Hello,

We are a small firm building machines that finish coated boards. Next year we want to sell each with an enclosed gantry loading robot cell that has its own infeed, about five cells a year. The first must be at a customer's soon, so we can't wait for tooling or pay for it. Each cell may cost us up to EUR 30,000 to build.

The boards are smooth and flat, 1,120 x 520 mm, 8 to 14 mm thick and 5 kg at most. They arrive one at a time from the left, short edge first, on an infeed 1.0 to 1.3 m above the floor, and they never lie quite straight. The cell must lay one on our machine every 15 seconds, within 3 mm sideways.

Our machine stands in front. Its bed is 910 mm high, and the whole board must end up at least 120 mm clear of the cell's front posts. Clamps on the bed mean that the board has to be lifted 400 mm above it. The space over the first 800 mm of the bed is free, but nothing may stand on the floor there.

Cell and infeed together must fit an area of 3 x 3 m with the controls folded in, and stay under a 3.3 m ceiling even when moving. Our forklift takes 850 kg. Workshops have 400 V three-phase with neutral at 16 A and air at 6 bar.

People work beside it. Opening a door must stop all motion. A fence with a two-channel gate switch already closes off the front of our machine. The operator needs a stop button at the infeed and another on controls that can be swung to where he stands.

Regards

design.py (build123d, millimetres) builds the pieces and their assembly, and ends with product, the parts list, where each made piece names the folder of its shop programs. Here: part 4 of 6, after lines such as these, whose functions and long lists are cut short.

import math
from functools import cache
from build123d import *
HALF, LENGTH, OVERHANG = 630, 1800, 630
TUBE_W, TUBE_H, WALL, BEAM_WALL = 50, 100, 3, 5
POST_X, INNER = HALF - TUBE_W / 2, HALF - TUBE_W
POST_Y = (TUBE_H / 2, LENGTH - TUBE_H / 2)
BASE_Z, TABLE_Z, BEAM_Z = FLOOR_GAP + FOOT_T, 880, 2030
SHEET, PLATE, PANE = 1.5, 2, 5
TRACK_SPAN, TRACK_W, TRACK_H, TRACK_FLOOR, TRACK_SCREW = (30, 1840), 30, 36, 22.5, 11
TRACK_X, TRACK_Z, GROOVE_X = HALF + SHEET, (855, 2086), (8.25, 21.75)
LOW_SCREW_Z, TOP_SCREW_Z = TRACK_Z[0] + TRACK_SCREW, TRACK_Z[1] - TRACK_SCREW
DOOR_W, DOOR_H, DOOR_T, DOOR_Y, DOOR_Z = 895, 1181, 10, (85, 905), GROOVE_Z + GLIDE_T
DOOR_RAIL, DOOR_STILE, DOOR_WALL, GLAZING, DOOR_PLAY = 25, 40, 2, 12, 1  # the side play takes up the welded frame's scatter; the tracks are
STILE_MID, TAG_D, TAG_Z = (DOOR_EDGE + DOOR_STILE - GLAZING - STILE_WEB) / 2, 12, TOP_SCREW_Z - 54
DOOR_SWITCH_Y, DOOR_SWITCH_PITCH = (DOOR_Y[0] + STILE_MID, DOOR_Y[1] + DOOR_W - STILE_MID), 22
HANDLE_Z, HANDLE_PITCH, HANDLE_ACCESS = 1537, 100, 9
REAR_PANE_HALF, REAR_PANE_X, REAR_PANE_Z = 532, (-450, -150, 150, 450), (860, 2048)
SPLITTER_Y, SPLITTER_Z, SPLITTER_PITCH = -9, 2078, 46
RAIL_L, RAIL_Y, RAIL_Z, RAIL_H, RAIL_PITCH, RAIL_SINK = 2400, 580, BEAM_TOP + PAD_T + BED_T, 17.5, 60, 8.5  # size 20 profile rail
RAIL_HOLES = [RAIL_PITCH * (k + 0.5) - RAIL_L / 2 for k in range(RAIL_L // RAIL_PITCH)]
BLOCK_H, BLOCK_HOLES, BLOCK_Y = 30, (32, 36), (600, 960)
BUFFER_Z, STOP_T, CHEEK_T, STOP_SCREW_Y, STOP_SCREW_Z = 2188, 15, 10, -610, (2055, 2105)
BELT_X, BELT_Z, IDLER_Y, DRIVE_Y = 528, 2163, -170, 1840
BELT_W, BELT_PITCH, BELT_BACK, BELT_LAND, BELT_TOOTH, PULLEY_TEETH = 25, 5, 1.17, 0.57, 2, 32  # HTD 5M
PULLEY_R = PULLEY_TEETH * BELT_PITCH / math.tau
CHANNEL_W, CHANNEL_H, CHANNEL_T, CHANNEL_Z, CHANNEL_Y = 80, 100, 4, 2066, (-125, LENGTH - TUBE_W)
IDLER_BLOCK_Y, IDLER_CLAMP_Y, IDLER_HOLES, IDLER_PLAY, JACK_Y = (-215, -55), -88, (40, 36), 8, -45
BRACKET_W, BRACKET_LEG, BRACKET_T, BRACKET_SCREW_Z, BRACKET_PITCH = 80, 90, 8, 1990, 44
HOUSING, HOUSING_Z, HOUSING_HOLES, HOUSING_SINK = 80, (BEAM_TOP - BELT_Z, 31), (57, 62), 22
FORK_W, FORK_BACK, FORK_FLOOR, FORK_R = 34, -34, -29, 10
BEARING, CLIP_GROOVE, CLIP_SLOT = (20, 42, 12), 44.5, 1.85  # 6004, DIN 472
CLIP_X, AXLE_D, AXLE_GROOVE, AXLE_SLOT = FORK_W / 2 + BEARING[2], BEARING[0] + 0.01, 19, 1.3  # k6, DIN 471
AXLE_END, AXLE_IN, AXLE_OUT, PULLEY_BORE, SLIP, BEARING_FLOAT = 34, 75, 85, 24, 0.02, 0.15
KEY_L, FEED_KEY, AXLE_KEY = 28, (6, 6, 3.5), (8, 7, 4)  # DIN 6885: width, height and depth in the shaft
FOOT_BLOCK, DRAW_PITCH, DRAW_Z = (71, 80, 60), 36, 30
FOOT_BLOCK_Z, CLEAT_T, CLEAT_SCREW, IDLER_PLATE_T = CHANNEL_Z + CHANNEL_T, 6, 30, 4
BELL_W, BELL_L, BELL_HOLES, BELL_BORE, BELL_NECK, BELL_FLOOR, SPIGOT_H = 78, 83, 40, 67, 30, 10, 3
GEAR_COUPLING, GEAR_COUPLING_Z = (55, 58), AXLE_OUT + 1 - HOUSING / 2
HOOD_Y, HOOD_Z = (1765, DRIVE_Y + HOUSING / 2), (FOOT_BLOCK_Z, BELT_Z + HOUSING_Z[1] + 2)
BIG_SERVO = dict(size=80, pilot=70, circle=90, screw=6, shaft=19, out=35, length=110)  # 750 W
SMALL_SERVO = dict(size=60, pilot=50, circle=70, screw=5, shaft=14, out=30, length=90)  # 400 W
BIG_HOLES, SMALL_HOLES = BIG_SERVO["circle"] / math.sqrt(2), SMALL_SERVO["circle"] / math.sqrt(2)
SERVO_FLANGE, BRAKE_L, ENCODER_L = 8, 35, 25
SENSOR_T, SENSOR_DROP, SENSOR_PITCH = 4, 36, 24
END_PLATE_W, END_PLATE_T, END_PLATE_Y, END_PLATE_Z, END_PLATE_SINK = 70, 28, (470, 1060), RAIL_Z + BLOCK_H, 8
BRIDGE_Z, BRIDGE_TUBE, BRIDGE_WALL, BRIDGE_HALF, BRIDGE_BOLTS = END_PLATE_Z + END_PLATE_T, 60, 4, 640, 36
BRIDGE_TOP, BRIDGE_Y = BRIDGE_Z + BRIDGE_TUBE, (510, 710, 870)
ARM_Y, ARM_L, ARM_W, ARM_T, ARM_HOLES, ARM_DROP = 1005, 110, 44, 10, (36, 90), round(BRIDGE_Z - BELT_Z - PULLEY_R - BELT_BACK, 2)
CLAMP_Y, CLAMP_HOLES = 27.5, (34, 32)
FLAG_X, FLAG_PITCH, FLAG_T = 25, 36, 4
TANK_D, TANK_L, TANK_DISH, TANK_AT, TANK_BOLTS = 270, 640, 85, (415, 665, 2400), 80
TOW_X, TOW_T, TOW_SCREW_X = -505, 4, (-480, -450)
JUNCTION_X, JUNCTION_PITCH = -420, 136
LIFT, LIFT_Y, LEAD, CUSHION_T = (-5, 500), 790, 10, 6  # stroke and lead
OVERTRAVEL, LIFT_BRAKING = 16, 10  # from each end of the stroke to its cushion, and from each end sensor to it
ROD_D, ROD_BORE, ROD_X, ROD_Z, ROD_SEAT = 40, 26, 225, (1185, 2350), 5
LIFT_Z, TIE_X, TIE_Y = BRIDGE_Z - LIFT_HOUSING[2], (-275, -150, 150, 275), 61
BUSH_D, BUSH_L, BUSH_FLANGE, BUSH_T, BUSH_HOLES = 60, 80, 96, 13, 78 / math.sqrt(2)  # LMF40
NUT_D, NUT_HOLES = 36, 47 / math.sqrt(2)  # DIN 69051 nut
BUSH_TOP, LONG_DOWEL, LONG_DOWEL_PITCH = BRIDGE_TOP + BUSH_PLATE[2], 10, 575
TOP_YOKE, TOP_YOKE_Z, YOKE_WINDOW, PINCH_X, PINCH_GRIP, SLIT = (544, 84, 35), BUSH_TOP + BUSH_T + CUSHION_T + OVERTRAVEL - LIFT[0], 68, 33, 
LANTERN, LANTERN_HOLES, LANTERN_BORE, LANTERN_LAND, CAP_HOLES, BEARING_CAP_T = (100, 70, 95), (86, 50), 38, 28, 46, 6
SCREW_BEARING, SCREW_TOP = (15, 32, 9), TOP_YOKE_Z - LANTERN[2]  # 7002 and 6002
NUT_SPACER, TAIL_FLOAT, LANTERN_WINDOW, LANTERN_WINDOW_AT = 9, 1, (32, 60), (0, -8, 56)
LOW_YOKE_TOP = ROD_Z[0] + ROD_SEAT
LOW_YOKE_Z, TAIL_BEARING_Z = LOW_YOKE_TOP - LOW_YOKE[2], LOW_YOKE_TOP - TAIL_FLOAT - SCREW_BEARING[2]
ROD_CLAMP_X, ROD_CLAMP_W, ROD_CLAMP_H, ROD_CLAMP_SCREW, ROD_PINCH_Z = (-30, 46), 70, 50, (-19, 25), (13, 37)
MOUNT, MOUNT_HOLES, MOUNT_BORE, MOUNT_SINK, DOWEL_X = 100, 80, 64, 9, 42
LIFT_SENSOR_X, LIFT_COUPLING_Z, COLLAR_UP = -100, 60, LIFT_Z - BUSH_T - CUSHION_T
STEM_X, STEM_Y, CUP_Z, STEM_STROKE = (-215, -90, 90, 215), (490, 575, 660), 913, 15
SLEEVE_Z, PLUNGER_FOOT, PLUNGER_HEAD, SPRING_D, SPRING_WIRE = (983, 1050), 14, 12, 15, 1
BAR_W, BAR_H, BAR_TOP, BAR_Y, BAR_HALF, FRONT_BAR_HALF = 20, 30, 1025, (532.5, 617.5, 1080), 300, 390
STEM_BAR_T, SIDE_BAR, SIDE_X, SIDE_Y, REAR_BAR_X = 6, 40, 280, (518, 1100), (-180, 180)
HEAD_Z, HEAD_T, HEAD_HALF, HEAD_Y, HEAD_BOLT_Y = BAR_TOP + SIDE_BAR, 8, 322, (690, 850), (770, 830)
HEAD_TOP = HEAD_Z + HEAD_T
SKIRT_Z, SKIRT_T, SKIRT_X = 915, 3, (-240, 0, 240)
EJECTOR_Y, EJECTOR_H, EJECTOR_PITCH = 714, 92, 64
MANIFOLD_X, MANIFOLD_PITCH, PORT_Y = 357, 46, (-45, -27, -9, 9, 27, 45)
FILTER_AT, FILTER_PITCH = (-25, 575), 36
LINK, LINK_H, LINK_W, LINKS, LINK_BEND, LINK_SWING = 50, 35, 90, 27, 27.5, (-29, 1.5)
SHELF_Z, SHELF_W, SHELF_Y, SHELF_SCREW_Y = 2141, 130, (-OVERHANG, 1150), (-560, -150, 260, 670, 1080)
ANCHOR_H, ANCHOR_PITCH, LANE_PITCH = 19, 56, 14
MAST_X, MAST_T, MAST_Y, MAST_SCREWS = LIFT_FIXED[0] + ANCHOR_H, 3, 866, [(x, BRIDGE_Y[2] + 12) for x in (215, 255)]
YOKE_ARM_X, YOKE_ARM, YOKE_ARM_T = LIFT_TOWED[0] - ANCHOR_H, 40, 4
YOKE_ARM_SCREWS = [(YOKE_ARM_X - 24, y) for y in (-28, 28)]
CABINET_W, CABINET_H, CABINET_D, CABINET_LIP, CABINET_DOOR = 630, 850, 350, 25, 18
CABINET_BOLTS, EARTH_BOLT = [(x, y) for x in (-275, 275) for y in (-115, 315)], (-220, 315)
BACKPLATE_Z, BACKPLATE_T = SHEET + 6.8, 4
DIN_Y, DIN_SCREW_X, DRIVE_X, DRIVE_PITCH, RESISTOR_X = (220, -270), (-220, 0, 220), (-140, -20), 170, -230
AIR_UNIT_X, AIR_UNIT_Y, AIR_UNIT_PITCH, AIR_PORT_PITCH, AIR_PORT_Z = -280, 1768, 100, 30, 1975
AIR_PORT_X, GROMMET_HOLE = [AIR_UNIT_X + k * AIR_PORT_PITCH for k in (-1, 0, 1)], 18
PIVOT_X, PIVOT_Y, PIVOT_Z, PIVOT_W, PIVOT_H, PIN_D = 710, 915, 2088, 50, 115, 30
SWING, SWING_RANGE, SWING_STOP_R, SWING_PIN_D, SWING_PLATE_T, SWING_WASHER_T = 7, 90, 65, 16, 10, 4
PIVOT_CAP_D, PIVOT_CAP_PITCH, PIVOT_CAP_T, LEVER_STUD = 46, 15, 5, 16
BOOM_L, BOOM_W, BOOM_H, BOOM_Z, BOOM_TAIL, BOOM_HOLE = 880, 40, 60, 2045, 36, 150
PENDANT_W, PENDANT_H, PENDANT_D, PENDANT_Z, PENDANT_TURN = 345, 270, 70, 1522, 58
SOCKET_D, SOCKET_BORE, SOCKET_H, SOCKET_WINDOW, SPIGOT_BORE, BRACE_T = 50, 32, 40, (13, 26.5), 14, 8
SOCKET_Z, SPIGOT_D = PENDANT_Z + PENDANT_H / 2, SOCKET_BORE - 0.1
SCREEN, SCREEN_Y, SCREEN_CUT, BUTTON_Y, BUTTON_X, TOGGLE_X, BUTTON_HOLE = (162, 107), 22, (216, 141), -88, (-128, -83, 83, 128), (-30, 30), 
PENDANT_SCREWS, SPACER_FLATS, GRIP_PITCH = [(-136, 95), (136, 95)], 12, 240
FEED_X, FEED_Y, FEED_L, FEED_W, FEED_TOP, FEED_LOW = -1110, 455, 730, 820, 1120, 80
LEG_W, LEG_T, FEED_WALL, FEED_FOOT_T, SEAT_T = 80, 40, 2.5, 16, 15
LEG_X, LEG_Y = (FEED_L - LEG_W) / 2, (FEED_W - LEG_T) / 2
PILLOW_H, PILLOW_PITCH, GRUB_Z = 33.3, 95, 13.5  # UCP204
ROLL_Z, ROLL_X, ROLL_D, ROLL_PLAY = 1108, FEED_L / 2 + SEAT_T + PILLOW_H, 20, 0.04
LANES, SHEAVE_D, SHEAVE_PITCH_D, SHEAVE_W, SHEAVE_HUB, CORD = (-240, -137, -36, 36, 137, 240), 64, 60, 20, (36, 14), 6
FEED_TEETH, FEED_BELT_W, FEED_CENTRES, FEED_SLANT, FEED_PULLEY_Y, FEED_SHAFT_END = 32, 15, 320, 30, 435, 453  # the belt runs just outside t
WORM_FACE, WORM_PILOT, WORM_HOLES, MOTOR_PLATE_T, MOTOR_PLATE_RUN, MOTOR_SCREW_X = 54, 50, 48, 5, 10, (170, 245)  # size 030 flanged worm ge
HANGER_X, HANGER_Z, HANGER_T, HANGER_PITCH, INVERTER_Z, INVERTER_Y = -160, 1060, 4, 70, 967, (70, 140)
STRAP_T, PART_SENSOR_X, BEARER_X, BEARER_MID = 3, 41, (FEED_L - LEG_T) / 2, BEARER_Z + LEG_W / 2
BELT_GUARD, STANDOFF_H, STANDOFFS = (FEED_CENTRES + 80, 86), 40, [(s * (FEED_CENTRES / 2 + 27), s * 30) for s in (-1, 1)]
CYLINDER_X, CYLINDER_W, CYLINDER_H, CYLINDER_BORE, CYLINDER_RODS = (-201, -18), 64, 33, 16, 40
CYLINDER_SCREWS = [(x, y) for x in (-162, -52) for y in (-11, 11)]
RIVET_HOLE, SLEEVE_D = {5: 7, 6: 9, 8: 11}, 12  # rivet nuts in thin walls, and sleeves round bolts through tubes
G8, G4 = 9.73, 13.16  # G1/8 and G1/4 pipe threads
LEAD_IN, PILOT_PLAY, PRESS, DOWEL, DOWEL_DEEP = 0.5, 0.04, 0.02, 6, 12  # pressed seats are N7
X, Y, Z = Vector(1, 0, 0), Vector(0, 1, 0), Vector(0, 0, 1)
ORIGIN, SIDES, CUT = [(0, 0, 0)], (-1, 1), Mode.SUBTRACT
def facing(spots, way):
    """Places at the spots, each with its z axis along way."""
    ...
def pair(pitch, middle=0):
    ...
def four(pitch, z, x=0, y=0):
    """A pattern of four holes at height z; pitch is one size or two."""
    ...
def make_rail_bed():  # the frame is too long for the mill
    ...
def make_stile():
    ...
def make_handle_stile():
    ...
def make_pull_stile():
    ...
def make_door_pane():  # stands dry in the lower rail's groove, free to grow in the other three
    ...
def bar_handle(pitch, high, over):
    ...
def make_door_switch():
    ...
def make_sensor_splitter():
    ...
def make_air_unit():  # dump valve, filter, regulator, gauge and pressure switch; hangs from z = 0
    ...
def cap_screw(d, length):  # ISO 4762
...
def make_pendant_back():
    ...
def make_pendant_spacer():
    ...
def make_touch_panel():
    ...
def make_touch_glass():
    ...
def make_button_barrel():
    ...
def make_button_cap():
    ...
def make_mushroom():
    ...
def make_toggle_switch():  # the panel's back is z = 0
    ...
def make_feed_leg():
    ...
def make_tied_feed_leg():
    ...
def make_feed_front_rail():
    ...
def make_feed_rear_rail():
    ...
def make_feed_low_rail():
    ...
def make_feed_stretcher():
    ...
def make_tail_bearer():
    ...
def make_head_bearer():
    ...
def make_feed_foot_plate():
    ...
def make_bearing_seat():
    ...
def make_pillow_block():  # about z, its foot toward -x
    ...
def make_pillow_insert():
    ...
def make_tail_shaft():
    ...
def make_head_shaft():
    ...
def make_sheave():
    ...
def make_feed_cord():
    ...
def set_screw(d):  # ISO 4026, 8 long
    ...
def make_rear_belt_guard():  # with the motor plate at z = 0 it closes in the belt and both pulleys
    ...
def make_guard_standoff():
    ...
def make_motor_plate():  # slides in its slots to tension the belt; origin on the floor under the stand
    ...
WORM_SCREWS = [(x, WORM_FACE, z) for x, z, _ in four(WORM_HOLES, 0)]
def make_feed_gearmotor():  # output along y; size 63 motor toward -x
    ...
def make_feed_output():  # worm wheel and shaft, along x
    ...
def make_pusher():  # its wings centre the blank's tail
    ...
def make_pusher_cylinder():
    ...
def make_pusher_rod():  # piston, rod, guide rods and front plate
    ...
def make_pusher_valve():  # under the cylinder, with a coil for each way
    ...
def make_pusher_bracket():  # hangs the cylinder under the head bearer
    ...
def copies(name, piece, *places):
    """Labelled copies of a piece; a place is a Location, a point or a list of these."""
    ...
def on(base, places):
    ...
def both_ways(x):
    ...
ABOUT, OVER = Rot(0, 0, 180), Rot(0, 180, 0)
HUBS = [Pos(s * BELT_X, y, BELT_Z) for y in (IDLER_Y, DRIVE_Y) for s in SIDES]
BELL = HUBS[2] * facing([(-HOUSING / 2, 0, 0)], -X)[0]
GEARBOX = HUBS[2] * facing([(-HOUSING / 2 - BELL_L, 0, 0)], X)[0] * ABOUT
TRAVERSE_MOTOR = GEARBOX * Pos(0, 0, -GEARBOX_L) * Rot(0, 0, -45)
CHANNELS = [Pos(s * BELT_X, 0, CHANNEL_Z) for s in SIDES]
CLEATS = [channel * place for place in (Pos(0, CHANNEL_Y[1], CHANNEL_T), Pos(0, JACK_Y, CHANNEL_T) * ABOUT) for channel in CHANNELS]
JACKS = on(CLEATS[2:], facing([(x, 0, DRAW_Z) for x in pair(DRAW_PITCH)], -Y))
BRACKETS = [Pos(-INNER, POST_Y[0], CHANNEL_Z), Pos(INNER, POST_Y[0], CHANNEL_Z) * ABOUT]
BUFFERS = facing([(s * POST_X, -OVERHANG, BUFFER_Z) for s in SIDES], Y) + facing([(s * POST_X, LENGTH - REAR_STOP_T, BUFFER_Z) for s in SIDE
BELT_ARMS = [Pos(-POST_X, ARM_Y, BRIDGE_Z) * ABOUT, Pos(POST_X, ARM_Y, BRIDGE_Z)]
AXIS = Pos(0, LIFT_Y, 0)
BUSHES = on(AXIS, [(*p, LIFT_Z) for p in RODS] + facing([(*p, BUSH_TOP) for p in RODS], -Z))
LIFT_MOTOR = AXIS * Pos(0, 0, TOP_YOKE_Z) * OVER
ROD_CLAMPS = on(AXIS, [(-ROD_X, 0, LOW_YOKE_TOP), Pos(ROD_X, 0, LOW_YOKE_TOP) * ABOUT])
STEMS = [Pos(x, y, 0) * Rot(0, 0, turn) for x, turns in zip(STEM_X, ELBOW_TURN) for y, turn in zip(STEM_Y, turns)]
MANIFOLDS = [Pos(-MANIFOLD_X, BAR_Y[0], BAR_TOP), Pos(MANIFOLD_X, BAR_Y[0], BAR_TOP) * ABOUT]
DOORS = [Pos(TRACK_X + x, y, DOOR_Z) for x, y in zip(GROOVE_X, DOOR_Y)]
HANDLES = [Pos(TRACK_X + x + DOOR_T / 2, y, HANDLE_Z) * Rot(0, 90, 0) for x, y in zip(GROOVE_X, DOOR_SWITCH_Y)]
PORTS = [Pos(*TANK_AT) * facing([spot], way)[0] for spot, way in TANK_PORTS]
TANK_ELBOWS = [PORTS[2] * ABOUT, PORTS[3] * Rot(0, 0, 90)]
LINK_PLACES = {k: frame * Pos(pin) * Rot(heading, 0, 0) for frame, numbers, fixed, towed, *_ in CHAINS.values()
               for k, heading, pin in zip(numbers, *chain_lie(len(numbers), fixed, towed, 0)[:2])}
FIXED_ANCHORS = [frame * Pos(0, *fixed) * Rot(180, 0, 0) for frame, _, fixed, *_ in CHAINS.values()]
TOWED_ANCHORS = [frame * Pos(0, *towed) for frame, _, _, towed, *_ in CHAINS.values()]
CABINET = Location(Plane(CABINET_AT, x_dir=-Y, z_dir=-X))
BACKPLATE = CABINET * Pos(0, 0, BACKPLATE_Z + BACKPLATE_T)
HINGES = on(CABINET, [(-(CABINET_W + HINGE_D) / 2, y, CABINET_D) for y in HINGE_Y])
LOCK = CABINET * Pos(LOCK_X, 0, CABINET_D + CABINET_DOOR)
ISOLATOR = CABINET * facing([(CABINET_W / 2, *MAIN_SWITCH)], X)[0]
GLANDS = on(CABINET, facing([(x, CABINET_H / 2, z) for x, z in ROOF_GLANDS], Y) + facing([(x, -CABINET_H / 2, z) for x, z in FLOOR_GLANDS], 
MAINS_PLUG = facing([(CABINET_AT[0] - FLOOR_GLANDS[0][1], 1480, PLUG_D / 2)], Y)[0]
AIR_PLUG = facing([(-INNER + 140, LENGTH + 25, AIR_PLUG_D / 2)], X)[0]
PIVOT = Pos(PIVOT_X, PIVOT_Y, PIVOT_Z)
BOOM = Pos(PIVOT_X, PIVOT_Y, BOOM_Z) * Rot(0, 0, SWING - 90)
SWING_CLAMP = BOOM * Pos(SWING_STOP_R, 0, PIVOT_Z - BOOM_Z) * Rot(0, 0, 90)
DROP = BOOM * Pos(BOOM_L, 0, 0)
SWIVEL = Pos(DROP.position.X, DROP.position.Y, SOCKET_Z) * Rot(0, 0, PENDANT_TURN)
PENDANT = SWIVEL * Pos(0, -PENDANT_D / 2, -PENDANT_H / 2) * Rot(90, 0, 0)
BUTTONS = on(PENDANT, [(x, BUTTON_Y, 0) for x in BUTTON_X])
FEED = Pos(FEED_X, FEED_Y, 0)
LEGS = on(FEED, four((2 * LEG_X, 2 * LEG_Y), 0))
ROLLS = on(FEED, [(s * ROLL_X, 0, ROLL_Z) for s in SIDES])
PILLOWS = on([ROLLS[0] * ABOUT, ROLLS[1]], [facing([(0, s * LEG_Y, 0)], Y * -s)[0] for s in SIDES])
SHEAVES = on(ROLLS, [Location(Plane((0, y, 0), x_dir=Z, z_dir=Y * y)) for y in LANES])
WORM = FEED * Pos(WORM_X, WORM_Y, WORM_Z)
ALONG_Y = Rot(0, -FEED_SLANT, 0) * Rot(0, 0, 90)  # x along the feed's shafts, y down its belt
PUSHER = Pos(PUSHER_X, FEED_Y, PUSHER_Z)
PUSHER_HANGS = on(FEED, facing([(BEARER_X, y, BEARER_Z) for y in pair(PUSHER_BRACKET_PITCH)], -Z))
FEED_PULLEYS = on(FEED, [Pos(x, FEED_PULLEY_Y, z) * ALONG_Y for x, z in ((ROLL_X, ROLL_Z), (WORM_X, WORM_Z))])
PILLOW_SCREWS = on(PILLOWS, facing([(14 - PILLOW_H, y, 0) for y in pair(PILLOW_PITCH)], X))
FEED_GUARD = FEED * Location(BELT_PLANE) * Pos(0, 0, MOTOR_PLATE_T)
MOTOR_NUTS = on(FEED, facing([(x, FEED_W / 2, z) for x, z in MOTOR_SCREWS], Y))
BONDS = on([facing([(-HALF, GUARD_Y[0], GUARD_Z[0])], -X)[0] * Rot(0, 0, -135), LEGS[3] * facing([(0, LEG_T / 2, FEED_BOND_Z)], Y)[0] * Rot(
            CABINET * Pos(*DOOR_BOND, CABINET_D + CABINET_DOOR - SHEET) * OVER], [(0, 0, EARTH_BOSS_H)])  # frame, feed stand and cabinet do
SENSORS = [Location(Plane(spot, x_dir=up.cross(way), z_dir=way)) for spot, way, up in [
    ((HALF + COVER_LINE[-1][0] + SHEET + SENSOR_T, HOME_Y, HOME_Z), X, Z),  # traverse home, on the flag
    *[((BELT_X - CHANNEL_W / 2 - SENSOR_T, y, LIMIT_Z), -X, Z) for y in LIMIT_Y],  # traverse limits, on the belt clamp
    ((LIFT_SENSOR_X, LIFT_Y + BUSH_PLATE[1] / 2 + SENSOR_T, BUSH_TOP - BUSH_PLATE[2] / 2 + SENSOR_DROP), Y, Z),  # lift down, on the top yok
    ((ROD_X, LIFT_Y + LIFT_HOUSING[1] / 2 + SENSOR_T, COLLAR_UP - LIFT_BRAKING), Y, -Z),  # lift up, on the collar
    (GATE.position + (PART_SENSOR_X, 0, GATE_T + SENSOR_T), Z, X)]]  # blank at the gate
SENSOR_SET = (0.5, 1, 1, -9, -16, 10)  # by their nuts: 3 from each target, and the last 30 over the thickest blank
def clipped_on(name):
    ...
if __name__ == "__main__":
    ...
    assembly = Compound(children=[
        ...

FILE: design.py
        *copies("Stile", make_stile(), DOORS[0] * Pos(0, DOOR_W, DOOR_RAIL) * ABOUT, DOORS[1] * Pos(0, 0, DOOR_RAIL)),  # Stile
        *copies("Stile", make_stile(), [Pos(s * (REAR_PANE_HALF + DOOR_STILE - GLAZING), LENGTH + PANE / 2, TABLE_Z + 12) * Rot(0, 0, s * 90) for s in SIDES]),  # Stile
        *copies("Pull stile", make_pull_stile(), DOORS[0] * Pos(0, 0, DOOR_RAIL)),  # Pull stile
        *copies("Handle stile", make_handle_stile(), DOORS[1] * Pos(0, DOOR_W, DOOR_RAIL) * ABOUT),  # Handle stile
        *copies("Door pane", make_door_pane(), on(DOORS, [(0, DOOR_W / 2, DOOR_RAIL - GLAZING)])),  # Door pane
        *copies("Door handle", bar_handle(HANDLE_PITCH, 30, 7), HANDLES),  # Door handle
        *copies("Handle screw", button_screw(4, 10), on(HANDLES, facing([(x, 0, -DOOR_WALL) for x in pair(HANDLE_PITCH)], -Z))),  # Handle screw
        *copies("Door tag", ring(0, TAG_D, DOOR_T - DOOR_WALL), facing([(TRACK_X + x + DOOR_T / 2, y, TAG_Z) for x, y in zip(GROOVE_X, DOOR_SWITCH_Y)], -X)),  # Door tag
        *copies("Door switch", make_door_switch(), [(TRACK_X + TRACK_W, y, TOP_SCREW_Z) for y in DOOR_SWITCH_Y]),  # Door switch
        *copies("Door switch screw", cap_screw(4, 16), facing([(TRACK_X + TRACK_W + 8, y, TOP_SCREW_Z) for at in DOOR_SWITCH_Y for y in pair(DOOR_SWITCH_PITCH, at)], X)),  # Door switch screw
        *copies("Sensor splitter", make_sensor_splitter(), (TRACK_X, SPLITTER_Y, SPLITTER_Z)),  # Sensor splitter
        *copies("Splitter screw", cap_screw(4, 25), facing([(TRACK_X + 18, y, SPLITTER_Z) for y in pair(SPLITTER_PITCH, SPLITTER_Y)], X)),  # Splitter screw
        *copies("Air unit", make_air_unit(), (AIR_UNIT_X, AIR_UNIT_Y, BEAM_Z)),  # Air unit
        *copies("Air unit screw", cap_screw(5, 10), facing([(x, AIR_UNIT_Y, BEAM_Z - 4) for x in pair(AIR_UNIT_PITCH, AIR_UNIT_X)], -Z)),  # Air unit screw
        *copies("Air plug", make_air_plug(), AIR_PLUG),  # Air plug

        *copies("Rail bed", make_rail_bed(), [(s * POST_X, RAIL_Y, RAIL_Z) for s in SIDES]),  # Rail bed
        *copies("Profile rail", make_profile_rail(), [(s * POST_X, RAIL_Y, RAIL_Z) for s in SIDES]),  # Profile rail
        *copies("Rail screw", cap_screw(5, 20), [(s * POST_X, RAIL_Y + y, RAIL_Z + RAIL_H - RAIL_SINK) for s in SIDES for y in RAIL_HOLES]),  # Rail screw
        *copies("Rail block", make_rail_block(), [(s * POST_X, y, RAIL_Z) for y in BLOCK_Y for s in SIDES]),  # Rail block
        *copies("Front stop", make_front_stop(), (-POST_X, -OVERHANG, 0), Pos(POST_X, -OVERHANG - STOP_T, 0) * ABOUT),  # Front stop
        *copies("Stop cheek", make_stop_cheek(), (-INNER, -OVERHANG, 0), Pos(INNER, 2 * STOP_SCREW_Y + OVERHANG, 0) * ABOUT),  # Stop cheek
        *copies("Stop screw", cap_screw(8, 30), *[facing([(s * (INNER - CHEEK_T), STOP_SCREW_Y, z) for z in STOP_SCREW_Z], X * -s) for s in SIDES]),  # Stop screw
        *copies("Buffer", make_buffer(), BUFFERS),  # Buffer
        *copies("Buffer stud", make_buffer_stud(), BUFFERS),  # Buffer stud
        *copies("Channel bracket", make_channel_bracket(), BRACKETS),  # Channel bracket
        *copies("Bracket screw", cap_screw(6, 20), on(BRACKETS, facing([(BRACKET_T, y, BRACKET_SCREW_Z - CHANNEL_Z) for y in pair(BRACKET_PITCH)], X))),  # Bracket screw
        *copies("Belt channel", make_belt_channel(), CHANNELS),  # Belt channel
        *copies("Channel screw", cap_screw(5, 12), on(CHANNELS, [(0, y, CHANNEL_T) for y in pair(BRACKET_PITCH, POST_Y[0])])),  # Channel screw
        *copies("Channel cleat", make_channel_cleat(), CLEATS),  # Channel cleat
        *copies("Cleat screw", cap_screw(6, 10), on(CLEATS, facing([(x, -CLEAT_SCREW, -CHANNEL_T) for x in pair(DRAW_PITCH)], -Z))),  # Cleat screw
        *copies("Tie sleeve", ring(8.4, SLEEVE_D, TUBE_W), on(CLEATS[:2], facing([(x, 0, DRAW_Z) for x in pair(DRAW_PITCH)], Y))),  # Tie sleeve
        *copies("Cleat bolt", cap_screw(8, 70), on(CLEATS[:2], facing([(x, -CLEAT_T, DRAW_Z) for x in pair(DRAW_PITCH)], -Y))),  # Cleat bolt
        *copies("Foot block", make_foot_block(), on(CHANNELS, [(0, DRIVE_Y, CHANNEL_T)])),  # Foot block
        *copies("Idler block", make_idler_block(), on(CHANNELS, [(0, 0, CHANNEL_T)])),  # Idler block
        *copies("Idler plate", make_idler_plate(), on(CHANNELS, [(0, IDLER_CLAMP_Y, 0)])),  # Idler plate
        *copies("Idler screw", cap_screw(6, 20), on(CHANNELS, facing(four(IDLER_HOLES, -IDLER_PLATE_T, y=IDLER_CLAMP_Y), -Z))),  # Idler screw
        *copies("Tension screw", cap_screw(8, 30), on(JACKS, [(0, 0, 30 + IDLER_BLOCK_Y[1] - JACK_Y)])),  # Tension screw
        *copies("Tension nut", nut(8), on(JACKS, [(0, 0, CLEAT_T)]), on(JACKS, [OVER])),  # Tension nut
        *copies("Pulley housing", make_pulley_housing(), HUBS[:2], HUBS[3] * ABOUT),  # Pulley housing
        *copies("Motor housing", make_motor_housing(), HUBS[2] * ABOUT),  # Motor housing
        *copies("Housing screw", cap_screw(6, 55), on(HUBS, four(HOUSING_HOLES, HOUSING_Z[1] - HOUSING_SINK))),  # Housing screw
        *copies("Traverse pulley", timing_pulley(PULLEY_TEETH, BELT_W, PULLEY_BORE, FORK_W - 0.2, AXLE_KEY), HUBS),  # Traverse pulley
        *copies("Idler axle", make_idler_axle(), HUBS[:2]),  # Idler axle
        *copies("Motor axle", make_motor_axle(), HUBS[2]),  # Motor axle
        *copies("Drive axle", make_drive_axle(), HUBS[3]),  # Drive axle
        *copies("Axle key", parallel_key(*AXLE_KEY), on(HUBS, [(0, 0, PULLEY_BORE / 2)])),  # Axle key
        *copies("Axle bearing inner", inner_ring(*BEARING), on(HUBS, both_ways(FORK_W / 2))),  # Axle bearing inner
        *copies("Axle bearing outer", outer_ring(*BEARING), on(HUBS, both_ways(FORK_W / 2))),  # Axle bearing outer
        *copies("Bore circlip", bore_circlip(CLIP_GROOVE, 1.75, 5.9, 4.1, 2.5, 7.1), on(HUBS, both_ways(CLIP_X + BEARING_FLOAT))),  # Bore circlip
        *copies("Axle circlip", shaft_circlip(AXLE_GROOVE, 1.2, 4, 2.6, 2, 4, 3.6), on(HUBS, both_ways(CLIP_X))),  # Axle circlip
        *copies("Traverse belt", timing_belt(PULLEY_TEETH, DRIVE_Y - IDLER_Y, BELT_W), on(HUBS[:2], [(-BELT_W / 2, 0, 0)])),  # Traverse belt
        *copies("Cross shaft", make_cross_shaft(), facing([(0, DRIVE_Y, BELT_Z)], X)),  # Cross shaft
        *copies("Shaft coupling", coupling(40, 50, 20, 20), [Pos(x, DRIVE_Y, BELT_Z) * Rot(-90, 90, 0) for x in pair(2 * (BELT_X - AXLE_IN - 1))]),  # Shaft coupling
        *copies("Gearbox coupling", coupling(*GEAR_COUPLING, 20, 20), BELL * Pos(0, 0, GEAR_COUPLING_Z)),  # Gearbox coupling
        *copies("Bell housing", make_bell_housing(), BELL),  # Bell housing
        *copies("Bell screw", cap_screw(5, 20), on(BELL, four(BELL_HOLES, BELL_FLOOR))),  # Bell screw
        *copies("Gearbox case", make_gearbox_case(), GEARBOX),  # Gearbox case
        *copies("Gearbox carrier", make_gearbox_carrier(), GEARBOX),  # Gearbox carrier

        *copies("Gearbox sun", make_gearbox_sun(), GEARBOX),  # Gearbox sun
        *copies("Gearbox screw", cap_screw(6, 20), on(GEARBOX, facing(four(BIG_HOLES, -10), -Z))),  # Gearbox screw
        *copies("Traverse stator", servo_stator(**BIG_SERVO), TRAVERSE_MOTOR),  # Traverse stator
        *copies("Traverse rotor", servo_rotor(**BIG_SERVO), TRAVERSE_MOTOR),  # Traverse rotor
        *copies("Traverse brake", servo_brake(BIG_SERVO["size"]), TRAVERSE_MOTOR * Pos(0, 0, -BIG_SERVO["length"])),  # Traverse brake
        *copies("Traverse encoder", servo_encoder(BIG_SERVO["size"]), TRAVERSE_MOTOR * Pos(0, 0, -BIG_SERVO["length"] - BRAKE_L)),  # Traverse encoder
        *copies("Traverse motor screw", cap_screw(6, 20), on(TRAVERSE_MOTOR, facing(four(BIG_HOLES, -SERVO_FLANGE), -Z))),  # Traverse motor screw
        *copies("Drive hood", make_drive_hood(), ORIGIN),  # Drive hood
        *copies("Hood screw", button_screw(5, 12), on(CHANNELS, facing([(x, HOOD_Y[1] + SHEET, CHANNEL_T + DRAW_Z) for x in pair(DRAW_PITCH)], Y))),  # Hood screw
        *copies("Sensor plate", make_sensor_plate(), SENSORS),  # Sensor plate
        *copies("Sensor plate screw", cap_screw(4, 10), on(SENSORS, [(x, -SENSOR_DROP, 0) for x in pair(SENSOR_PITCH)])),  # Sensor plate screw
        *copies("Sensor plate nut", nut(4), on(SENSORS[0], facing([(x, -SENSOR_DROP, -SENSOR_T - SHEET) for x in pair(SENSOR_PITCH)], -Z))),  # Sensor plate nut
        *copies("Sensor", make_sensor(), [p * Pos(0, 0, z) for p, z in zip(SENSORS[:-1], SENSOR_SET)]),  # Sensor
        *copies("Part sensor", make_sensor(), SENSORS[-1] * Pos(0, 0, SENSOR_SET[-1])),  # Part sensor
        *copies("Sensor nut", nut(12, 17, 4), SENSORS, on(SENSORS, [Pos(0, 0, -SENSOR_T) * OVER])),  # Sensor nut

        *copies("End plate", make_end_plate(), [(s * POST_X, LIFT_Y, END_PLATE_Z) for s in SIDES]),  # End plate
        *copies("Block screw", cap_screw(5, 25), [p for s in SIDES for y in BLOCK_Y for p in four(BLOCK_HOLES, BRIDGE_Z - END_PLATE_SINK, s * POST_X, y)]),  # Block screw
        *copies("Front bridge tube", make_front_bridge_tube(), (0, BRIDGE_Y[0], BRIDGE_Z + BRIDGE_TUBE / 2)),  # Front bridge tube
        *copies("Middle bridge tube", make_middle_bridge_tube(), (0, BRIDGE_Y[1], BRIDGE_Z + BRIDGE_TUBE / 2)),  # Middle bridge tube
        *copies("Rear bridge tube", make_rear_bridge_tube(), (0, BRIDGE_Y[2], BRIDGE_Z + BRIDGE_TUBE / 2)),  # Rear bridge tube
        *copies("Bridge screw", cap_screw(8, 20), [(x, y, BRIDGE_Z + BRIDGE_WALL) for s in SIDES for x in pair(BRIDGE_BOLTS, s * POST_X) for y in BRIDGE_Y]),  # Bridge screw
        *copies("Belt arm", make_belt_arm(), BELT_ARMS),  # Belt arm
        *copies("Belt arm screw", cap_screw(6, 20), on(BELT_ARMS, four(ARM_HOLES, ARM_T))),  # Belt arm screw
        *copies("Belt clamp", make_belt_clamp(), [(s * BELT_X, ARM_Y, BELT_Z + PULLEY_R - BELT_LAND) for s in SIDES]),  # Belt clamp
        *copies("Belt clamp screw", cap_screw(5, 30), on(BELT_ARMS, [p for s in SIDES for p in four(CLAMP_HOLES, ARM_T, BELT_X - POST_X, s * CLAMP_Y)])),  # Belt clamp screw
        *copies("Sensor flag", make_sensor_flag(), (POST_X + FLAG_X + 40, LIFT_Y, BRIDGE_Z)),  # Sensor flag
        *copies("Flag screw", cap_screw(5, 12), [(POST_X + FLAG_X, y, BRIDGE_Z + FLAG_T) for y in pair(FLAG_PITCH, LIFT_Y)]),  # Flag screw
        *copies("Tank", make_tank(), TANK_AT),  # Tank
        *copies("Tank bolt", cap_screw(8, 12), on(Pos(*TANK_AT), facing([(x, y, z - BRIDGE_WALL) for x, y, z in TANK_FEET], -Z))),  # Tank bolt
        *copies("Relief valve", tank_fitting((15, 0), (15, 24), (8, 26), (8, 34), (0, 34)), PORTS[0]),  # Relief valve
        *copies("Tank gauge", tank_fitting((14, 0), (14, 9), (40, 9), (40, 22), (0, 22)), PORTS[1]),  # Tank gauge
        *copies("Tank elbow", elbow(G4, 10), TANK_ELBOWS),  # Tank elbow
        *copies("Drain cock", tank_fitting((12, 0), (12, 14), (20, 14), (20, 20), (0, 20)), PORTS[4]),  # Drain cock
        *copies("Junction box", make_junction_box(), (JUNCTION_X, BRIDGE_Y[2], BRIDGE_TOP)),  # Junction box
        *copies("Junction screw", cap_screw(5, 16), [(x, BRIDGE_Y[2], BRIDGE_TOP + 4) for x in pair(JUNCTION_PITCH, JUNCTION_X)]),  # Junction screw
        *copies("Tow arm", make_tow_arm(), (TOW_X, BRIDGE_Y[1], BRIDGE_TOP)),  # Tow arm
        *copies("Tow arm screw", cap_screw(5, 16), [(x, BRIDGE_Y[1], BRIDGE_TOP + TOW_T) for x in TOW_SCREW_X]),  # Tow arm screw

        *copies("Chain shelf", make_chain_shelf(), (-HALF, 0, SHELF_Z)),  # Chain shelf
        *copies("Shelf screw", button_screw(5, 10), facing([(-HALF - PLATE, y, TOP_SCREW_Z) for y in SHELF_SCREW_Y], -X)),  # Shelf screw
        *copies("Chain link", make_chain_link(), *LINK_PLACES.values()),  # Chain link
        *copies("Fixed anchor", chain_anchor(-1), FIXED_ANCHORS),  # Fixed anchor
        *copies("Towed anchor", chain_anchor(1), TOWED_ANCHORS),  # Towed anchor
        *copies("Fixed anchor screw", cap_screw(5, 10), [p * Pos(x, -LINK, ANCHOR_H + t) for p, t in zip(FIXED_ANCHORS, (PLATE, MAST_T)) for x in pair(ANCHOR_PITCH)]),  # Fixed anchor screw
        *copies("Towed anchor screw", cap_screw(5, 12), [p * Pos(x, LINK, ANCHOR_H + t) for p, t in zip(TOWED_ANCHORS, (TOW_T, YOKE_ARM_T)) for x in pair(ANCHOR_PITCH)]),  # Towed anchor screw
        *copies("Chain mast", make_chain_mast(), (0, 0, BRIDGE_TOP)),  # Chain mast
        *copies("Mast screw", cap_screw(5, 16), [(*p, BRIDGE_TOP + MAST_T) for p in MAST_SCREWS]),  # Mast screw
        *copies("Yoke arm", make_yoke_arm(), (0, LIFT_Y, ROD_Z[1])),  # Yoke arm
        *copies("Yoke arm screw", cap_screw(5, 16), on(AXIS, [(*p, ROD_Z[1] + YOKE_ARM_T) for p in YOKE_ARM_SCREWS])),  # Yoke arm screw

        *copies("Lift housing", make_lift_housing(), (0, LIFT_Y, LIFT_Z)),  # Lift housing
        *copies("Bush plate", make_bush_plate(), (0, LIFT_Y, BRIDGE_TOP)),  # Bush plate
        *copies("Housing dowel", ring(0, LONG_DOWEL, 90), [(x, LIFT_Y, BRIDGE_Z - DOWEL_DEEP) for x in pair(LONG_DOWEL_PITCH)]),  # Housing dowel
        *copies("Bridge sleeve", ring(8.4, SLEEVE_D, BRIDGE_TUBE), on(AXIS, [(*p, BRIDGE_Z) for p in TIES])),  # Bridge sleeve
        *copies("Housing bolt", cap_screw(8, 90), on(AXIS, [(*p, BUSH_TOP) for p in TIES])),  # Housing bolt
        *copies("Ball bush", make_ball_bush(), BUSHES),  # Ball bush
        *copies("Bush screw", cap_screw(8, 20), on(BUSHES, facing(four(BUSH_HOLES, 8 - BUSH_T), -Z))),  # Bush screw
        *copies("Ball nut", make_ball_nut(), (0, LIFT_Y, LIFT_Z)),  # Ball nut
        *copies("Ball nut screw", cap_screw(6, 25), facing(four(NUT_HOLES, LIFT_Z - 10, y=LIFT_Y), -Z)),  # Ball nut screw
        *copies("Guide rod", make_guide_rod(), on(AXIS, [(*p, ROD_Z[0]) for p in RODS])),  # Guide rod
        *copies("Rod bush", make_rod_bush(), on(AXIS, [(*p, ROD_Z[1]) for p in RODS])),  # Rod bush
        *copies("Cushion ring", ring(ROD_D + 1, 60, CUSHION_T), on(BUSHES, [(0, 0, -BUSH_T - CUSHION_T)])),  # Cushion ring
        *copies("Stop collar", make_stop_collar(), (ROD_X, LIFT_Y, COLLAR_UP - LIFT[1] - OVERTRAVEL)),  # Stop collar
        *copies("Top yoke", make_top_yoke(), (0, LIFT_Y, TOP_YOKE_Z)),  # Top yoke
        *copies("Pinch screw", cap_screw(8, 40), facing([(s * (ROD_X + PINCH_X), LIFT_Y - PINCH_GRIP, TOP_YOKE_Z + TOP_YOKE[2] / 2) for s in SIDES], -Y)),  # Pinch screw
        *copies("Pinch screw", cap_screw(8, 40), on(ROD_CLAMPS, facing([(PINCH_X, -PINCH_GRIP, z) for z in ROD_PINCH_Z], -Y))),  # Pinch screw
        *copies("Lantern", make_lantern(), (0, LIFT_Y, SCREW_TOP)),  # Lantern
        *copies("Lantern dowel", ring(0, DOWEL, 24), [(s * DOWEL_X, LIFT_Y, TOP_YOKE_Z - DOWEL_DEEP) for s in SIDES]),  # Lantern dowel
        *copies("Lantern screw", cap_screw(6, 45), four(LANTERN_HOLES, TOP_YOKE_Z + TOP_YOKE[2], y=LIFT_Y)),  # Lantern screw
        *copies("Ball screw", make_ball_screw(), (0, LIFT_Y, SCREW_TOP)),  # Ball screw
        *copies("Fixed bearing inner", inner_ring(*SCREW_BEARING), [(0, LIFT_Y, SCREW_TOP + k * SCREW_BEARING[2]) for k in (0, 1)]),  # Fixed bearing inner
        *copies("Fixed bearing outer", outer_ring(*SCREW_BEARING), [(0, LIFT_Y, SCREW_TOP + k * SCREW_BEARING[2]) for k in (0, 1)]),  # Fixed bearing outer
        *copies("Nut spacer", ring(15.1, 20, NUT_SPACER), (0, LIFT_Y, SCREW_TOP + 2 * SCREW_BEARING[2])),  # Nut spacer
        *copies("Bearing nut", make_bearing_nut(), (0, LIFT_Y, SCREW_TOP + 2 * SCREW_BEARING[2] + NUT_SPACER)),  # Bearing nut
        *copies("Bearing cap", make_bearing_cap(), (0, LIFT_Y, SCREW_TOP)),  # Bearing cap
        *copies("Bearing cap screw", cap_screw(5, 16), facing(four(CAP_HOLES, SCREW_TOP - BEARING_CAP_T, y=LIFT_Y), -Z)),  # Bearing cap screw
        *copies("Tail bearing inner", inner_ring(*SCREW_BEARING), (0, LIFT_Y, TAIL_BEARING_Z)),  # Tail bearing inner
        *copies("Tail bearing outer", outer_ring(*SCREW_BEARING), (0, LIFT_Y, TAIL_BEARING_Z)),  # Tail bearing outer
        *copies("Screw circlip", shaft_circlip(14.3, 1, 3.6, 2.2, 1.7, 3.4, 3.3), (0, LIFT_Y, TAIL_BEARING_Z - 1)),  # Screw circlip
        *copies("Lift coupling", coupling(32, 42, 12, SMALL_SERVO["shaft"]), (0, LIFT_Y, SCREW_TOP + LIFT_COUPLING_Z)),  # Lift coupling
        *copies("Lift stator", servo_stator(**SMALL_SERVO), LIFT_MOTOR),  # Lift stator
        *copies("Lift rotor", servo_rotor(**SMALL_SERVO), LIFT_MOTOR),  # Lift rotor
        *copies("Lift brake", servo_brake(SMALL_SERVO["size"]), LIFT_MOTOR * Pos(0, 0, -SMALL_SERVO["length"])),  # Lift brake
        *copies("Lift encoder", servo_encoder(SMALL_SERVO["size"]), LIFT_MOTOR * Pos(0, 0, -SMALL_SERVO["length"] - BRAKE_L)),  # Lift encoder
        *copies("Lift motor screw", cap_screw(5, 16), four(SMALL_HOLES, TOP_YOKE_Z + SERVO_FLANGE, y=LIFT_Y)),  # Lift motor screw
        *copies("Rod clamp", make_rod_clamp(), ROD_CLAMPS),  # Rod clamp
        *copies("Rod clamp screw", cap_screw(8, 50), on(AXIS, facing([(*p, LOW_YOKE_Z) for p in ROD_CLAMP_SPOTS], -Z))),  # Rod clamp screw
        *copies("Bottom yoke", make_bottom_yoke(), (0, LIFT_Y, LOW_YOKE_Z)),  # Bottom yoke

        *copies("Head mount", make_head_mount(), (0, LIFT_Y, HEAD_TOP)),  # Head mount
        *copies("Mount dowel", ring(0, DOWEL, 24), [(s * DOWEL_X, LIFT_Y, LOW_YOKE_Z - DOWEL_DEEP) for s in SIDES]),  # Mount dowel
        *copies("Mount screw", cap_screw(8, 40), four(MOUNT_HOLES, LOW_YOKE_TOP - MOUNT_SINK, y=LIFT_Y)),  # Mount screw
        *copies("Head plate", make_head_plate(), (0, LIFT_Y, HEAD_Z)),  # Head plate
        *copies("Head plate screw", cap_screw(8, 25), facing(four(MOUNT_HOLES, HEAD_Z, y=LIFT_Y), -Z)),  # Head plate screw
        *copies("Head bolt", cap_screw(6, 20), facing([(*p, HEAD_Z - WALL) for p in HEAD_BOLTS], -Z)),  # Head bolt
        *copies("Head nut", make_head_nut(), [(*p, HEAD_TOP) for p in HEAD_BOLTS]),  # Head nut
        *copies("Side bar", make_side_bar(), [(s * SIDE_X, LIFT_Y, BAR_TOP + SIDE_BAR / 2) for s in SIDES]),  # Side bar
        *copies("End bar", make_end_bar(), (0, BAR_Y[2], BAR_TOP + SIDE_BAR / 2)),  # End bar
        *copies("Front bar", make_front_bar(), (0, BAR_Y[0], BAR_TOP)),  # Front bar
        *copies("Middle bar", make_middle_bar(), (0, BAR_Y[1], BAR_TOP)),  # Middle bar
        *copies("Rear bar", make_rear_bar(), (0, BAR_Y[2], BAR_TOP)),  # Rear bar
        *copies("Bar screw", cap_screw(6, 12), [(s * SIDE_X, y, BAR_TOP + WALL) for s in SIDES for y in BAR_Y], [(x, BAR_Y[2], BAR_TOP + WALL) for x in REAR_BAR_X]),  # Bar screw
        *copies("Skirt", make_skirt(), (0, BAR_Y[2] - BAR_W / 2 - SKIRT_T, BAR_TOP)),  # Skirt
        *copies("Skirt screw", button_screw(5, 12), facing([(x, BAR_Y[2] - BAR_W / 2 - SKIRT_T, BAR_TOP - BAR_H / 2) for x in SKIRT_X], -Y)),  # Skirt screw
        *copies("Stem bar", make_stem_bar(), [(x, STEM_Y[1], BAR_TOP) for x in STEM_X]),  # Stem bar
        *copies("Stem bar screw", cap_screw(6, 16), [(x, y, BAR_TOP + STEM_BAR_T) for x in STEM_X for y in BAR_Y[:2]]),  # Stem bar screw
        *copies("Stem sleeve", make_stem_sleeve(), on(STEMS, [(0, 0, BAR_TOP)])),  # Stem sleeve
        *copies("Stem nut", nut(16, 22, 6), on(STEMS, [(0, 0, BAR_TOP + STEM_BAR_T)])),  # Stem nut
        *copies("Stem plunger", make_stem_plunger(), on(STEMS, [(0, 0, CUP_Z)])),  # Stem plunger
        *copies("Stem spring", make_stem_spring(), on(STEMS, [(0, 0, CUP_Z + PLUNGER_FOOT)])),  # Stem spring
        *copies("Stem elbow", elbow(G8, 6), on(STEMS, [(0, 0, SLEEVE_Z[1] + PLUNGER_HEAD)])),  # Stem elbow
        *copies("Cup nipple", make_cup_nipple(), on(STEMS, [(0, 0, CUP_Z)])),  # Cup nipple
        *copies("Cup", make_cup(), on(STEMS, [(0, 0, CUP_Z)])),  # Cup
        *copies("Manifold", make_manifold(), MANIFOLDS),  # Manifold
        *copies("Manifold screw", cap_screw(5, 16), [(x, BAR_Y[0], BAR_TOP + 6) for s in SIDES for x in pair(MANIFOLD_PITCH, s * MANIFOLD_X)]),  # Manifold screw
        *copies("Ejector", make_ejector(), [(s * SIDE_X, EJECTOR_Y, HEAD_TOP) for s in SIDES]),  # Ejector
        *copies("Vacuum switch", make_vacuum_switch(), [(s * SIDE_X, EJECTOR_Y - 20, HEAD_TOP + 25) for s in SIDES]),  # Vacuum switch
        *copies("Solenoid valve", make_solenoid_valve(), [Pos(s * (SIDE_X + 24), EJECTOR_Y - 4, HEAD_TOP + EJECTOR_H) * Rot(0, 0, 90 + 90 * s) for s in SIDES]),  # Solenoid valve
        *copies("Air filter", make_air_filter(), (*FILTER_AT, HEAD_TOP)),  # Air filter
        *copies("Filter vent", make_filter_vent(), (*FILTER_AT, HEAD_TOP + 120)),  # Filter vent
        *copies("Valve screw", cap_screw(5, 16), facing([(*p, HEAD_Z) for p in VALVE_SCREWS], -Z)),  # Valve screw

        *copies("Cabinet body", make_cabinet_body(), CABINET),  # Cabinet body
        *copies("Cabinet roof", make_cabinet_roof(), CABINET * Pos(0, (CABINET_H - SHEET) / 2, 0)),  # Cabinet roof
        *copies("Cabinet floor", make_cabinet_floor(), CABINET * Pos(0, (SHEET - CABINET_H) / 2, 0)),  # Cabinet floor
        *copies("Cabinet door", make_cabinet_door(), CABINET * Pos(0, 0, CABINET_D)),  # Cabinet door
        *copies("Hinge pin", make_hinge_pin(), HINGES),  # Hinge pin
        *copies("Hinge eye", make_hinge_eye(), HINGES),  # Hinge eye
        *copies("Lock body", make_lock_body(), LOCK),  # Lock body
        *copies("Lock nut", nut(22, 27, 5), LOCK * Pos(0, 0, -SHEET) * OVER),  # Lock nut
        *copies("Lock spindle", make_lock_spindle(), LOCK),  # Lock spindle
        *copies("Lock cam", make_lock_cam(), LOCK),  # Lock cam
        *copies("Cabinet bolt", cap_screw(8, 25), on(CABINET, facing([(*p, -PLATE) for p in CABINET_BOLTS], -Z))),  # Cabinet bolt
        *copies("Earth stud", cap_screw(8, 25), on(CABINET, facing([(*EARTH_BOLT, -PLATE)], -Z))),  # Earth stud
        *copies("Earth lug", earth_lug(8), BACKPLATE * Pos(*EARTH_BOLT)),  # Earth lug
        *copies("Lock washer", ring(8.4, 15, 1), BACKPLATE * Pos(*EARTH_BOLT, 1)),  # Lock washer
        *copies("Bonding lug", earth_lug(6), BONDS),  # Bonding lug
        *copies("Bonding washer", ring(6.4, 11, 1), on(BONDS, [(0, 0, 1)])),  # Bonding washer
        *copies("Bonding screw", cap_screw(6, 8), on(BONDS, [(0, 0, 2)])),  # Bonding screw
        *copies("Cabinet nut", nut(8), on(CABINET, [(*p, SHEET) for p in (*CABINET_BOLTS, EARTH_BOLT)])),  # Cabinet nut
        *copies("Backplate", make_backplate(), CABINET * Pos(0, 0, BACKPLATE_Z)),  # Backplate
        *copies("Backplate nut", nut(8), on(BACKPLATE, [(*p, 0) for p in CABINET_BOLTS] + [(*EARTH_BOLT, 2)])),  # Backplate nut
        *copies("DIN rail", make_din_rail(), on(BACKPLATE, [(0, y, 0) for y in DIN_Y])),  # DIN rail
        *copies("Traverse drive", make_servo_drive(), BACKPLATE * Pos(DRIVE_X[0], 0, 0)),  # Traverse drive
        *copies("Lift drive", make_servo_drive(), BACKPLATE * Pos(DRIVE_X[1], 0, 0)),  # Lift drive
        *copies("Braking resistor", make_braking_resistor(), BACKPLATE * Pos(RESISTOR_X, 0, 0)),  # Braking resistor
        *copies("Backplate screw", button_screw(4, 6), on(BACKPLATE, [(x, y, 1) for x in DIN_SCREW_X for y in DIN_Y] + [(x, y, 2) for x in (*DRIVE_X, RESISTOR_X) for y in pair(DRIVE_PITCH)])),  # Backplate screw
        *clipped_on("Breaker"),  # Breaker
        *clipped_on("Control breaker"),  # Control breaker
        *clipped_on("Phase monitor"),  # Phase monitor
        *clipped_on("Power supply"),  # Power supply
        *clipped_on("Safety relay"),  # Safety relay
        *clipped_on("Motion controller"),  # Motion controller
        *clipped_on("Contactor"),  # Contactor
        *clipped_on("Terminal row"),  # Terminal row
        *copies("Main switch knob", make_main_switch_knob(), ISOLATOR),  # Main switch knob
        *copies("Main switch contacts", contact_block(48, 48), ISOLATOR * Pos(0, 0, -SHEET)),  # Main switch contacts
        *copies("Gland", make_gland(), GLANDS),  # Gland
        *copies("Gland nut", nut(20, 26, 6), on(GLANDS, [Pos(0, 0, -SHEET) * OVER])),  # Gland nut
        *copies("Mains plug", make_mains_plug(), MAINS_PLUG),  # Mains plug

        *copies("Swing stop pin", make_swing_stop_pin(), BOOM * Pos(SWING_STOP_R, 0, 0)),  # Swing stop pin
        *copies("Swing washer", ring(17, 30, 3), BOOM * Pos(SWING_STOP_R, 0, BOOM_H / 2)),  # Swing washer
        *copies("Clamp washer", ring(8.4, 30, SWING_WASHER_T), SWING_CLAMP),  # Clamp washer
        *copies("Pivot pin", make_pivot_pin(), (PIVOT_X, PIVOT_Y, BOOM_Z + BOOM_H / 2)),  # Pivot pin
        *copies("Pivot washer", ring(PIN_D + 0.4, PIVOT_CAP_D, 2), PIVOT * Pos(0, 0, PIVOT_H)),  # Pivot washer
        *copies("Pivot cap", make_pivot_cap(), PIVOT * Pos(0, 0, PIVOT_H + 2)),  # Pivot cap
        *copies("Pivot cap screw", cap_screw(5, 16), on(PIVOT, [(x, 0, PIVOT_H + 2 + PIVOT_CAP_T) for x in pair(PIVOT_CAP_PITCH)])),  # Pivot cap screw
        *copies("Boom", make_boom(), BOOM),  # Boom
        *copies("Boom grommet", grommet(14, GROMMET_HOLE, WALL), BOOM * Pos(BOOM_HOLE, 0, BOOM_H / 2)),  # Boom grommet
        *copies("Drop tube", make_drop_tube(), DROP),  # Drop tube
        *copies("Tube plug", make_tube_plug(), DROP * Pos(0, 0, BOOM_H / 2)),  # Tube plug
        *copies("Swivel spigot", make_swivel_spigot(), SWIVEL),  # Swivel spigot
        *copies("Swivel socket", make_swivel_socket(), SWIVEL),  # Swivel socket
        *copies("Swivel screw", cap_screw(8, 10), on(SWIVEL, facing([(0, -SPIGOT_D / 2, SOCKET_H / 2)], -Y))),  # Swivel screw
        *copies("Clamp lever", make_clamp_lever(), SWING_CLAMP * Pos(0, 0, SWING_WASHER_T), on(SWIVEL, facing([(0, SPIGOT_D / 2 + LEVER_STUD, SOCKET_H / 2)], Y))),  # Clamp lever
        *copies("Pendant case", make_pendant_case(), PENDANT),  # Pendant case
        *copies("Pendant brace", make_pendant_brace(), SWIVEL * Pos(0, 0, -SHEET)),  # Pendant brace
        *copies("Pendant back", make_pendant_back(), PENDANT),  # Pendant back
        *copies("Pendant spacer", make_pendant_spacer(), on(PENDANT, [(*p, -PENDANT_D) for p in PENDANT_SCREWS])),  # Pendant spacer
        *copies("Pendant screw", cap_screw(6, 12), on(PENDANT, [(*p, 0) for p in PENDANT_SCREWS] + facing([(*p, -PENDANT_D - SHEET) for p in PENDANT_SCREWS], -Z))),  # Pendant screw
        *copies("Pendant grip", bar_handle(GRIP_PITCH, 26, 20), on(PENDANT, facing([(0, -PENDANT_H / 2, -PENDANT_D / 2)], -Y))),  # Pendant grip
        *copies("Grip screw", cap_screw(4, 10), on(PENDANT, facing([(x, SHEET - PENDANT_H / 2, -PENDANT_D / 2) for x in pair(GRIP_PITCH)], Y))),  # Grip screw
        *copies("Touch panel", make_touch_panel(), PENDANT * Pos(0, SCREEN_Y, 0)),  # Touch panel
        *copies("Touch glass", make_touch_glass(), PENDANT * Pos(0, SCREEN_Y, 0)),  # Touch glass
        *copies("Stop barrel", make_button_barrel(), BUTTONS[0]),  # Stop barrel
        *copies("Stop mushroom", make_mushroom(), BUTTONS[0]),  # Stop mushroom
        *copies("Stop contacts", contact_block(30, 38), BUTTONS[0] * Pos(0, 0, -SHEET)),  # Stop contacts
        *copies("Button barrel", make_button_barrel(), BUTTONS[1:]),  # Button barrel
        *copies("Reset button", make_button_cap(), BUTTONS[1]),  # Reset button
        *copies("Start button", make_button_cap(), BUTTONS[2]),  # Start button
        *copies("Halt button", make_button_cap(), BUTTONS[3]),  # Halt button
        *copies("Button contacts", contact_block(30, 38), on(BUTTONS[1:], [(0, 0, -SHEET)])),  # Button contacts
        *copies("Toggle switch", make_toggle_switch(), on(PENDANT, [(x, BUTTON_Y, -SHEET) for x in TOGGLE_X])),  # Toggle switch
        *copies("Toggle nut", nut(12, 15, 3), on(PENDANT, [(x, BUTTON_Y, 0) for x in TOGGLE_X])),  # Toggle nut

        *copies("Feed leg", make_feed_leg(), LEGS[:2]),  # Feed leg
        *copies("Tied feed leg", make_tied_feed_leg(), LEGS[2:]),  # Tied feed leg
        *copies("Feed foot plate", make_feed_foot_plate(), on(LEGS, [(0, 0, FEED_LOW)])),  # Feed foot plate
        *copies("Feed front rail", make_feed_front_rail(), FEED * Pos(0, -LEG_Y, FEED_TOP - LEG_W / 2)),  # Feed front rail
        *copies("Feed rear rail", make_feed_rear_rail(), FEED * Pos(0, LEG_Y, FEED_TOP - LEG_W / 2)),  # Feed rear rail
        *copies("Feed low rail", make_feed_low_rail(), on(FEED, [(0, s * LEG_Y, FEED_LOW + LEG_W / 2) for s in SIDES])),  # Feed low rail
        *copies("Feed stretcher", make_feed_stretcher(), on(FEED, [(s * LEG_X, 0, FEED_LOW + LEG_W - LEG_T / 2) for s in SIDES])),  # Feed stretcher
        *copies("Tail bearer", make_tail_bearer(), FEED * Pos(-BEARER_X, 0, BEARER_MID)),  # Tail bearer
        *copies("Head bearer", make_head_bearer(), FEED * Pos(BEARER_X, 0, BEARER_MID)),  # Head bearer
        *copies("Bearing seat", make_bearing_seat(), on(FEED, four((FEED_L + SEAT_T, 2 * LEG_Y), ROLL_Z))),  # Bearing seat
        *copies("Pillow block", make_pillow_block(), PILLOWS),  # Pillow block
        *copies("Pillow insert", make_pillow_insert(), PILLOWS),  # Pillow insert
        *copies("Pillow washer", ring(10.5, 20, 2), PILLOW_SCREWS),  # Pillow washer
        *copies("Pillow screw", cap_screw(10, 30), on(PILLOW_SCREWS, [(0, 0, 2)])),  # Pillow screw
        *copies("Tail shaft", make_tail_shaft(), ROLLS[0] * ALONG_Y),  # Tail shaft
        *copies("Head shaft", make_head_shaft(), ROLLS[1] * ALONG_Y),  # Head shaft
        *copies("Sheave", make_sheave(), SHEAVES),  # Sheave

        *copies("Set screw", set_screw(6), on(SHEAVES, facing([(ROLL_D / 2 + 8, 0, (SHEAVE_W + SHEAVE_HUB[1]) / 2)], X)), on(PILLOWS, facing([(ROLL_D / 2 + 8, 0, GRUB_Z)], X))),  # Set screw
        *copies("Feed cord", make_feed_cord(), on(FEED, [(0, y, ROLL_Z) for y in LANES])),  # Feed cord
        *copies("Feed pulley", timing_pulley(FEED_TEETH, FEED_BELT_W, ROLL_D, KEY_L + 2, FEED_KEY, 4), FEED_PULLEYS),  # Feed pulley
        *copies("Key", parallel_key(*FEED_KEY), on(FEED_PULLEYS, [(0, 0, ROLL_D / 2)])),  # Key
        *copies("Pulley set screw", set_screw(4), on(FEED_PULLEYS, facing([(0, 0, -ROLL_D / 2 - 8)], -Z))),  # Pulley set screw
        *copies("Feed belt", timing_belt(FEED_TEETH, FEED_CENTRES, FEED_BELT_W), FEED_PULLEYS[0] * Pos(-FEED_BELT_W / 2, 0, 0)),  # Feed belt
        *copies("Rear belt guard", make_rear_belt_guard(), FEED_GUARD),  # Rear belt guard
        *copies("Guard standoff", make_guard_standoff(), on(FEED_GUARD, STANDOFFS)),  # Guard standoff
        *copies("Guard screw", button_screw(4, 10), on(FEED_GUARD, [(*p, STANDOFF_H + SHEET) for p in STANDOFFS])),  # Guard screw
        *copies("Feed gearmotor", make_feed_gearmotor(), WORM),  # Feed gearmotor
        *copies("Feed output", make_feed_output(), WORM * ALONG_Y),  # Feed output
        *copies("Motor plate", make_motor_plate(), FEED),  # Motor plate
        *copies("Gearmotor screw", cap_screw(6, 12), on(on(WORM, facing(WORM_SCREWS, Y)), [(0, 0, MOTOR_PLATE_T)])),  # Gearmotor screw
        *copies("Motor plate washer", ring(5.3, 10, 1), on(MOTOR_NUTS, [(0, 0, MOTOR_PLATE_T)])),  # Motor plate washer
        *copies("Motor plate screw", cap_screw(5, 16), on(MOTOR_NUTS, [(0, 0, MOTOR_PLATE_T + 1)])),  # Motor plate screw
        *copies("Pusher bracket", make_pusher_bracket(), PUSHER),  # Pusher bracket
        *copies("Pusher bracket screw", cap_screw(6, 16), on(PUSHER_HANGS, [(0, 0, HANGER_T)])),  # Pusher bracket screw
        *copies("Pusher cylinder", make_pusher_cylinder(), PUSHER),  # Pusher cylinder
        *copies("Pusher rod", make_pusher_rod(), PUSHER),  # Pusher rod
        *copies("Pusher valve", make_pusher_valve(), PUSHER),  # Pusher valve
        *copies("Cylinder screw", cap_screw(5, 12), on(PUSHER, [(*p, CYLINDER_H / 2 + HANGER_T) for p in CYLINDER_SCREWS])),  # Cylinder screw
        *copies("Pusher", make_pusher(), PUSHER),  # Pusher
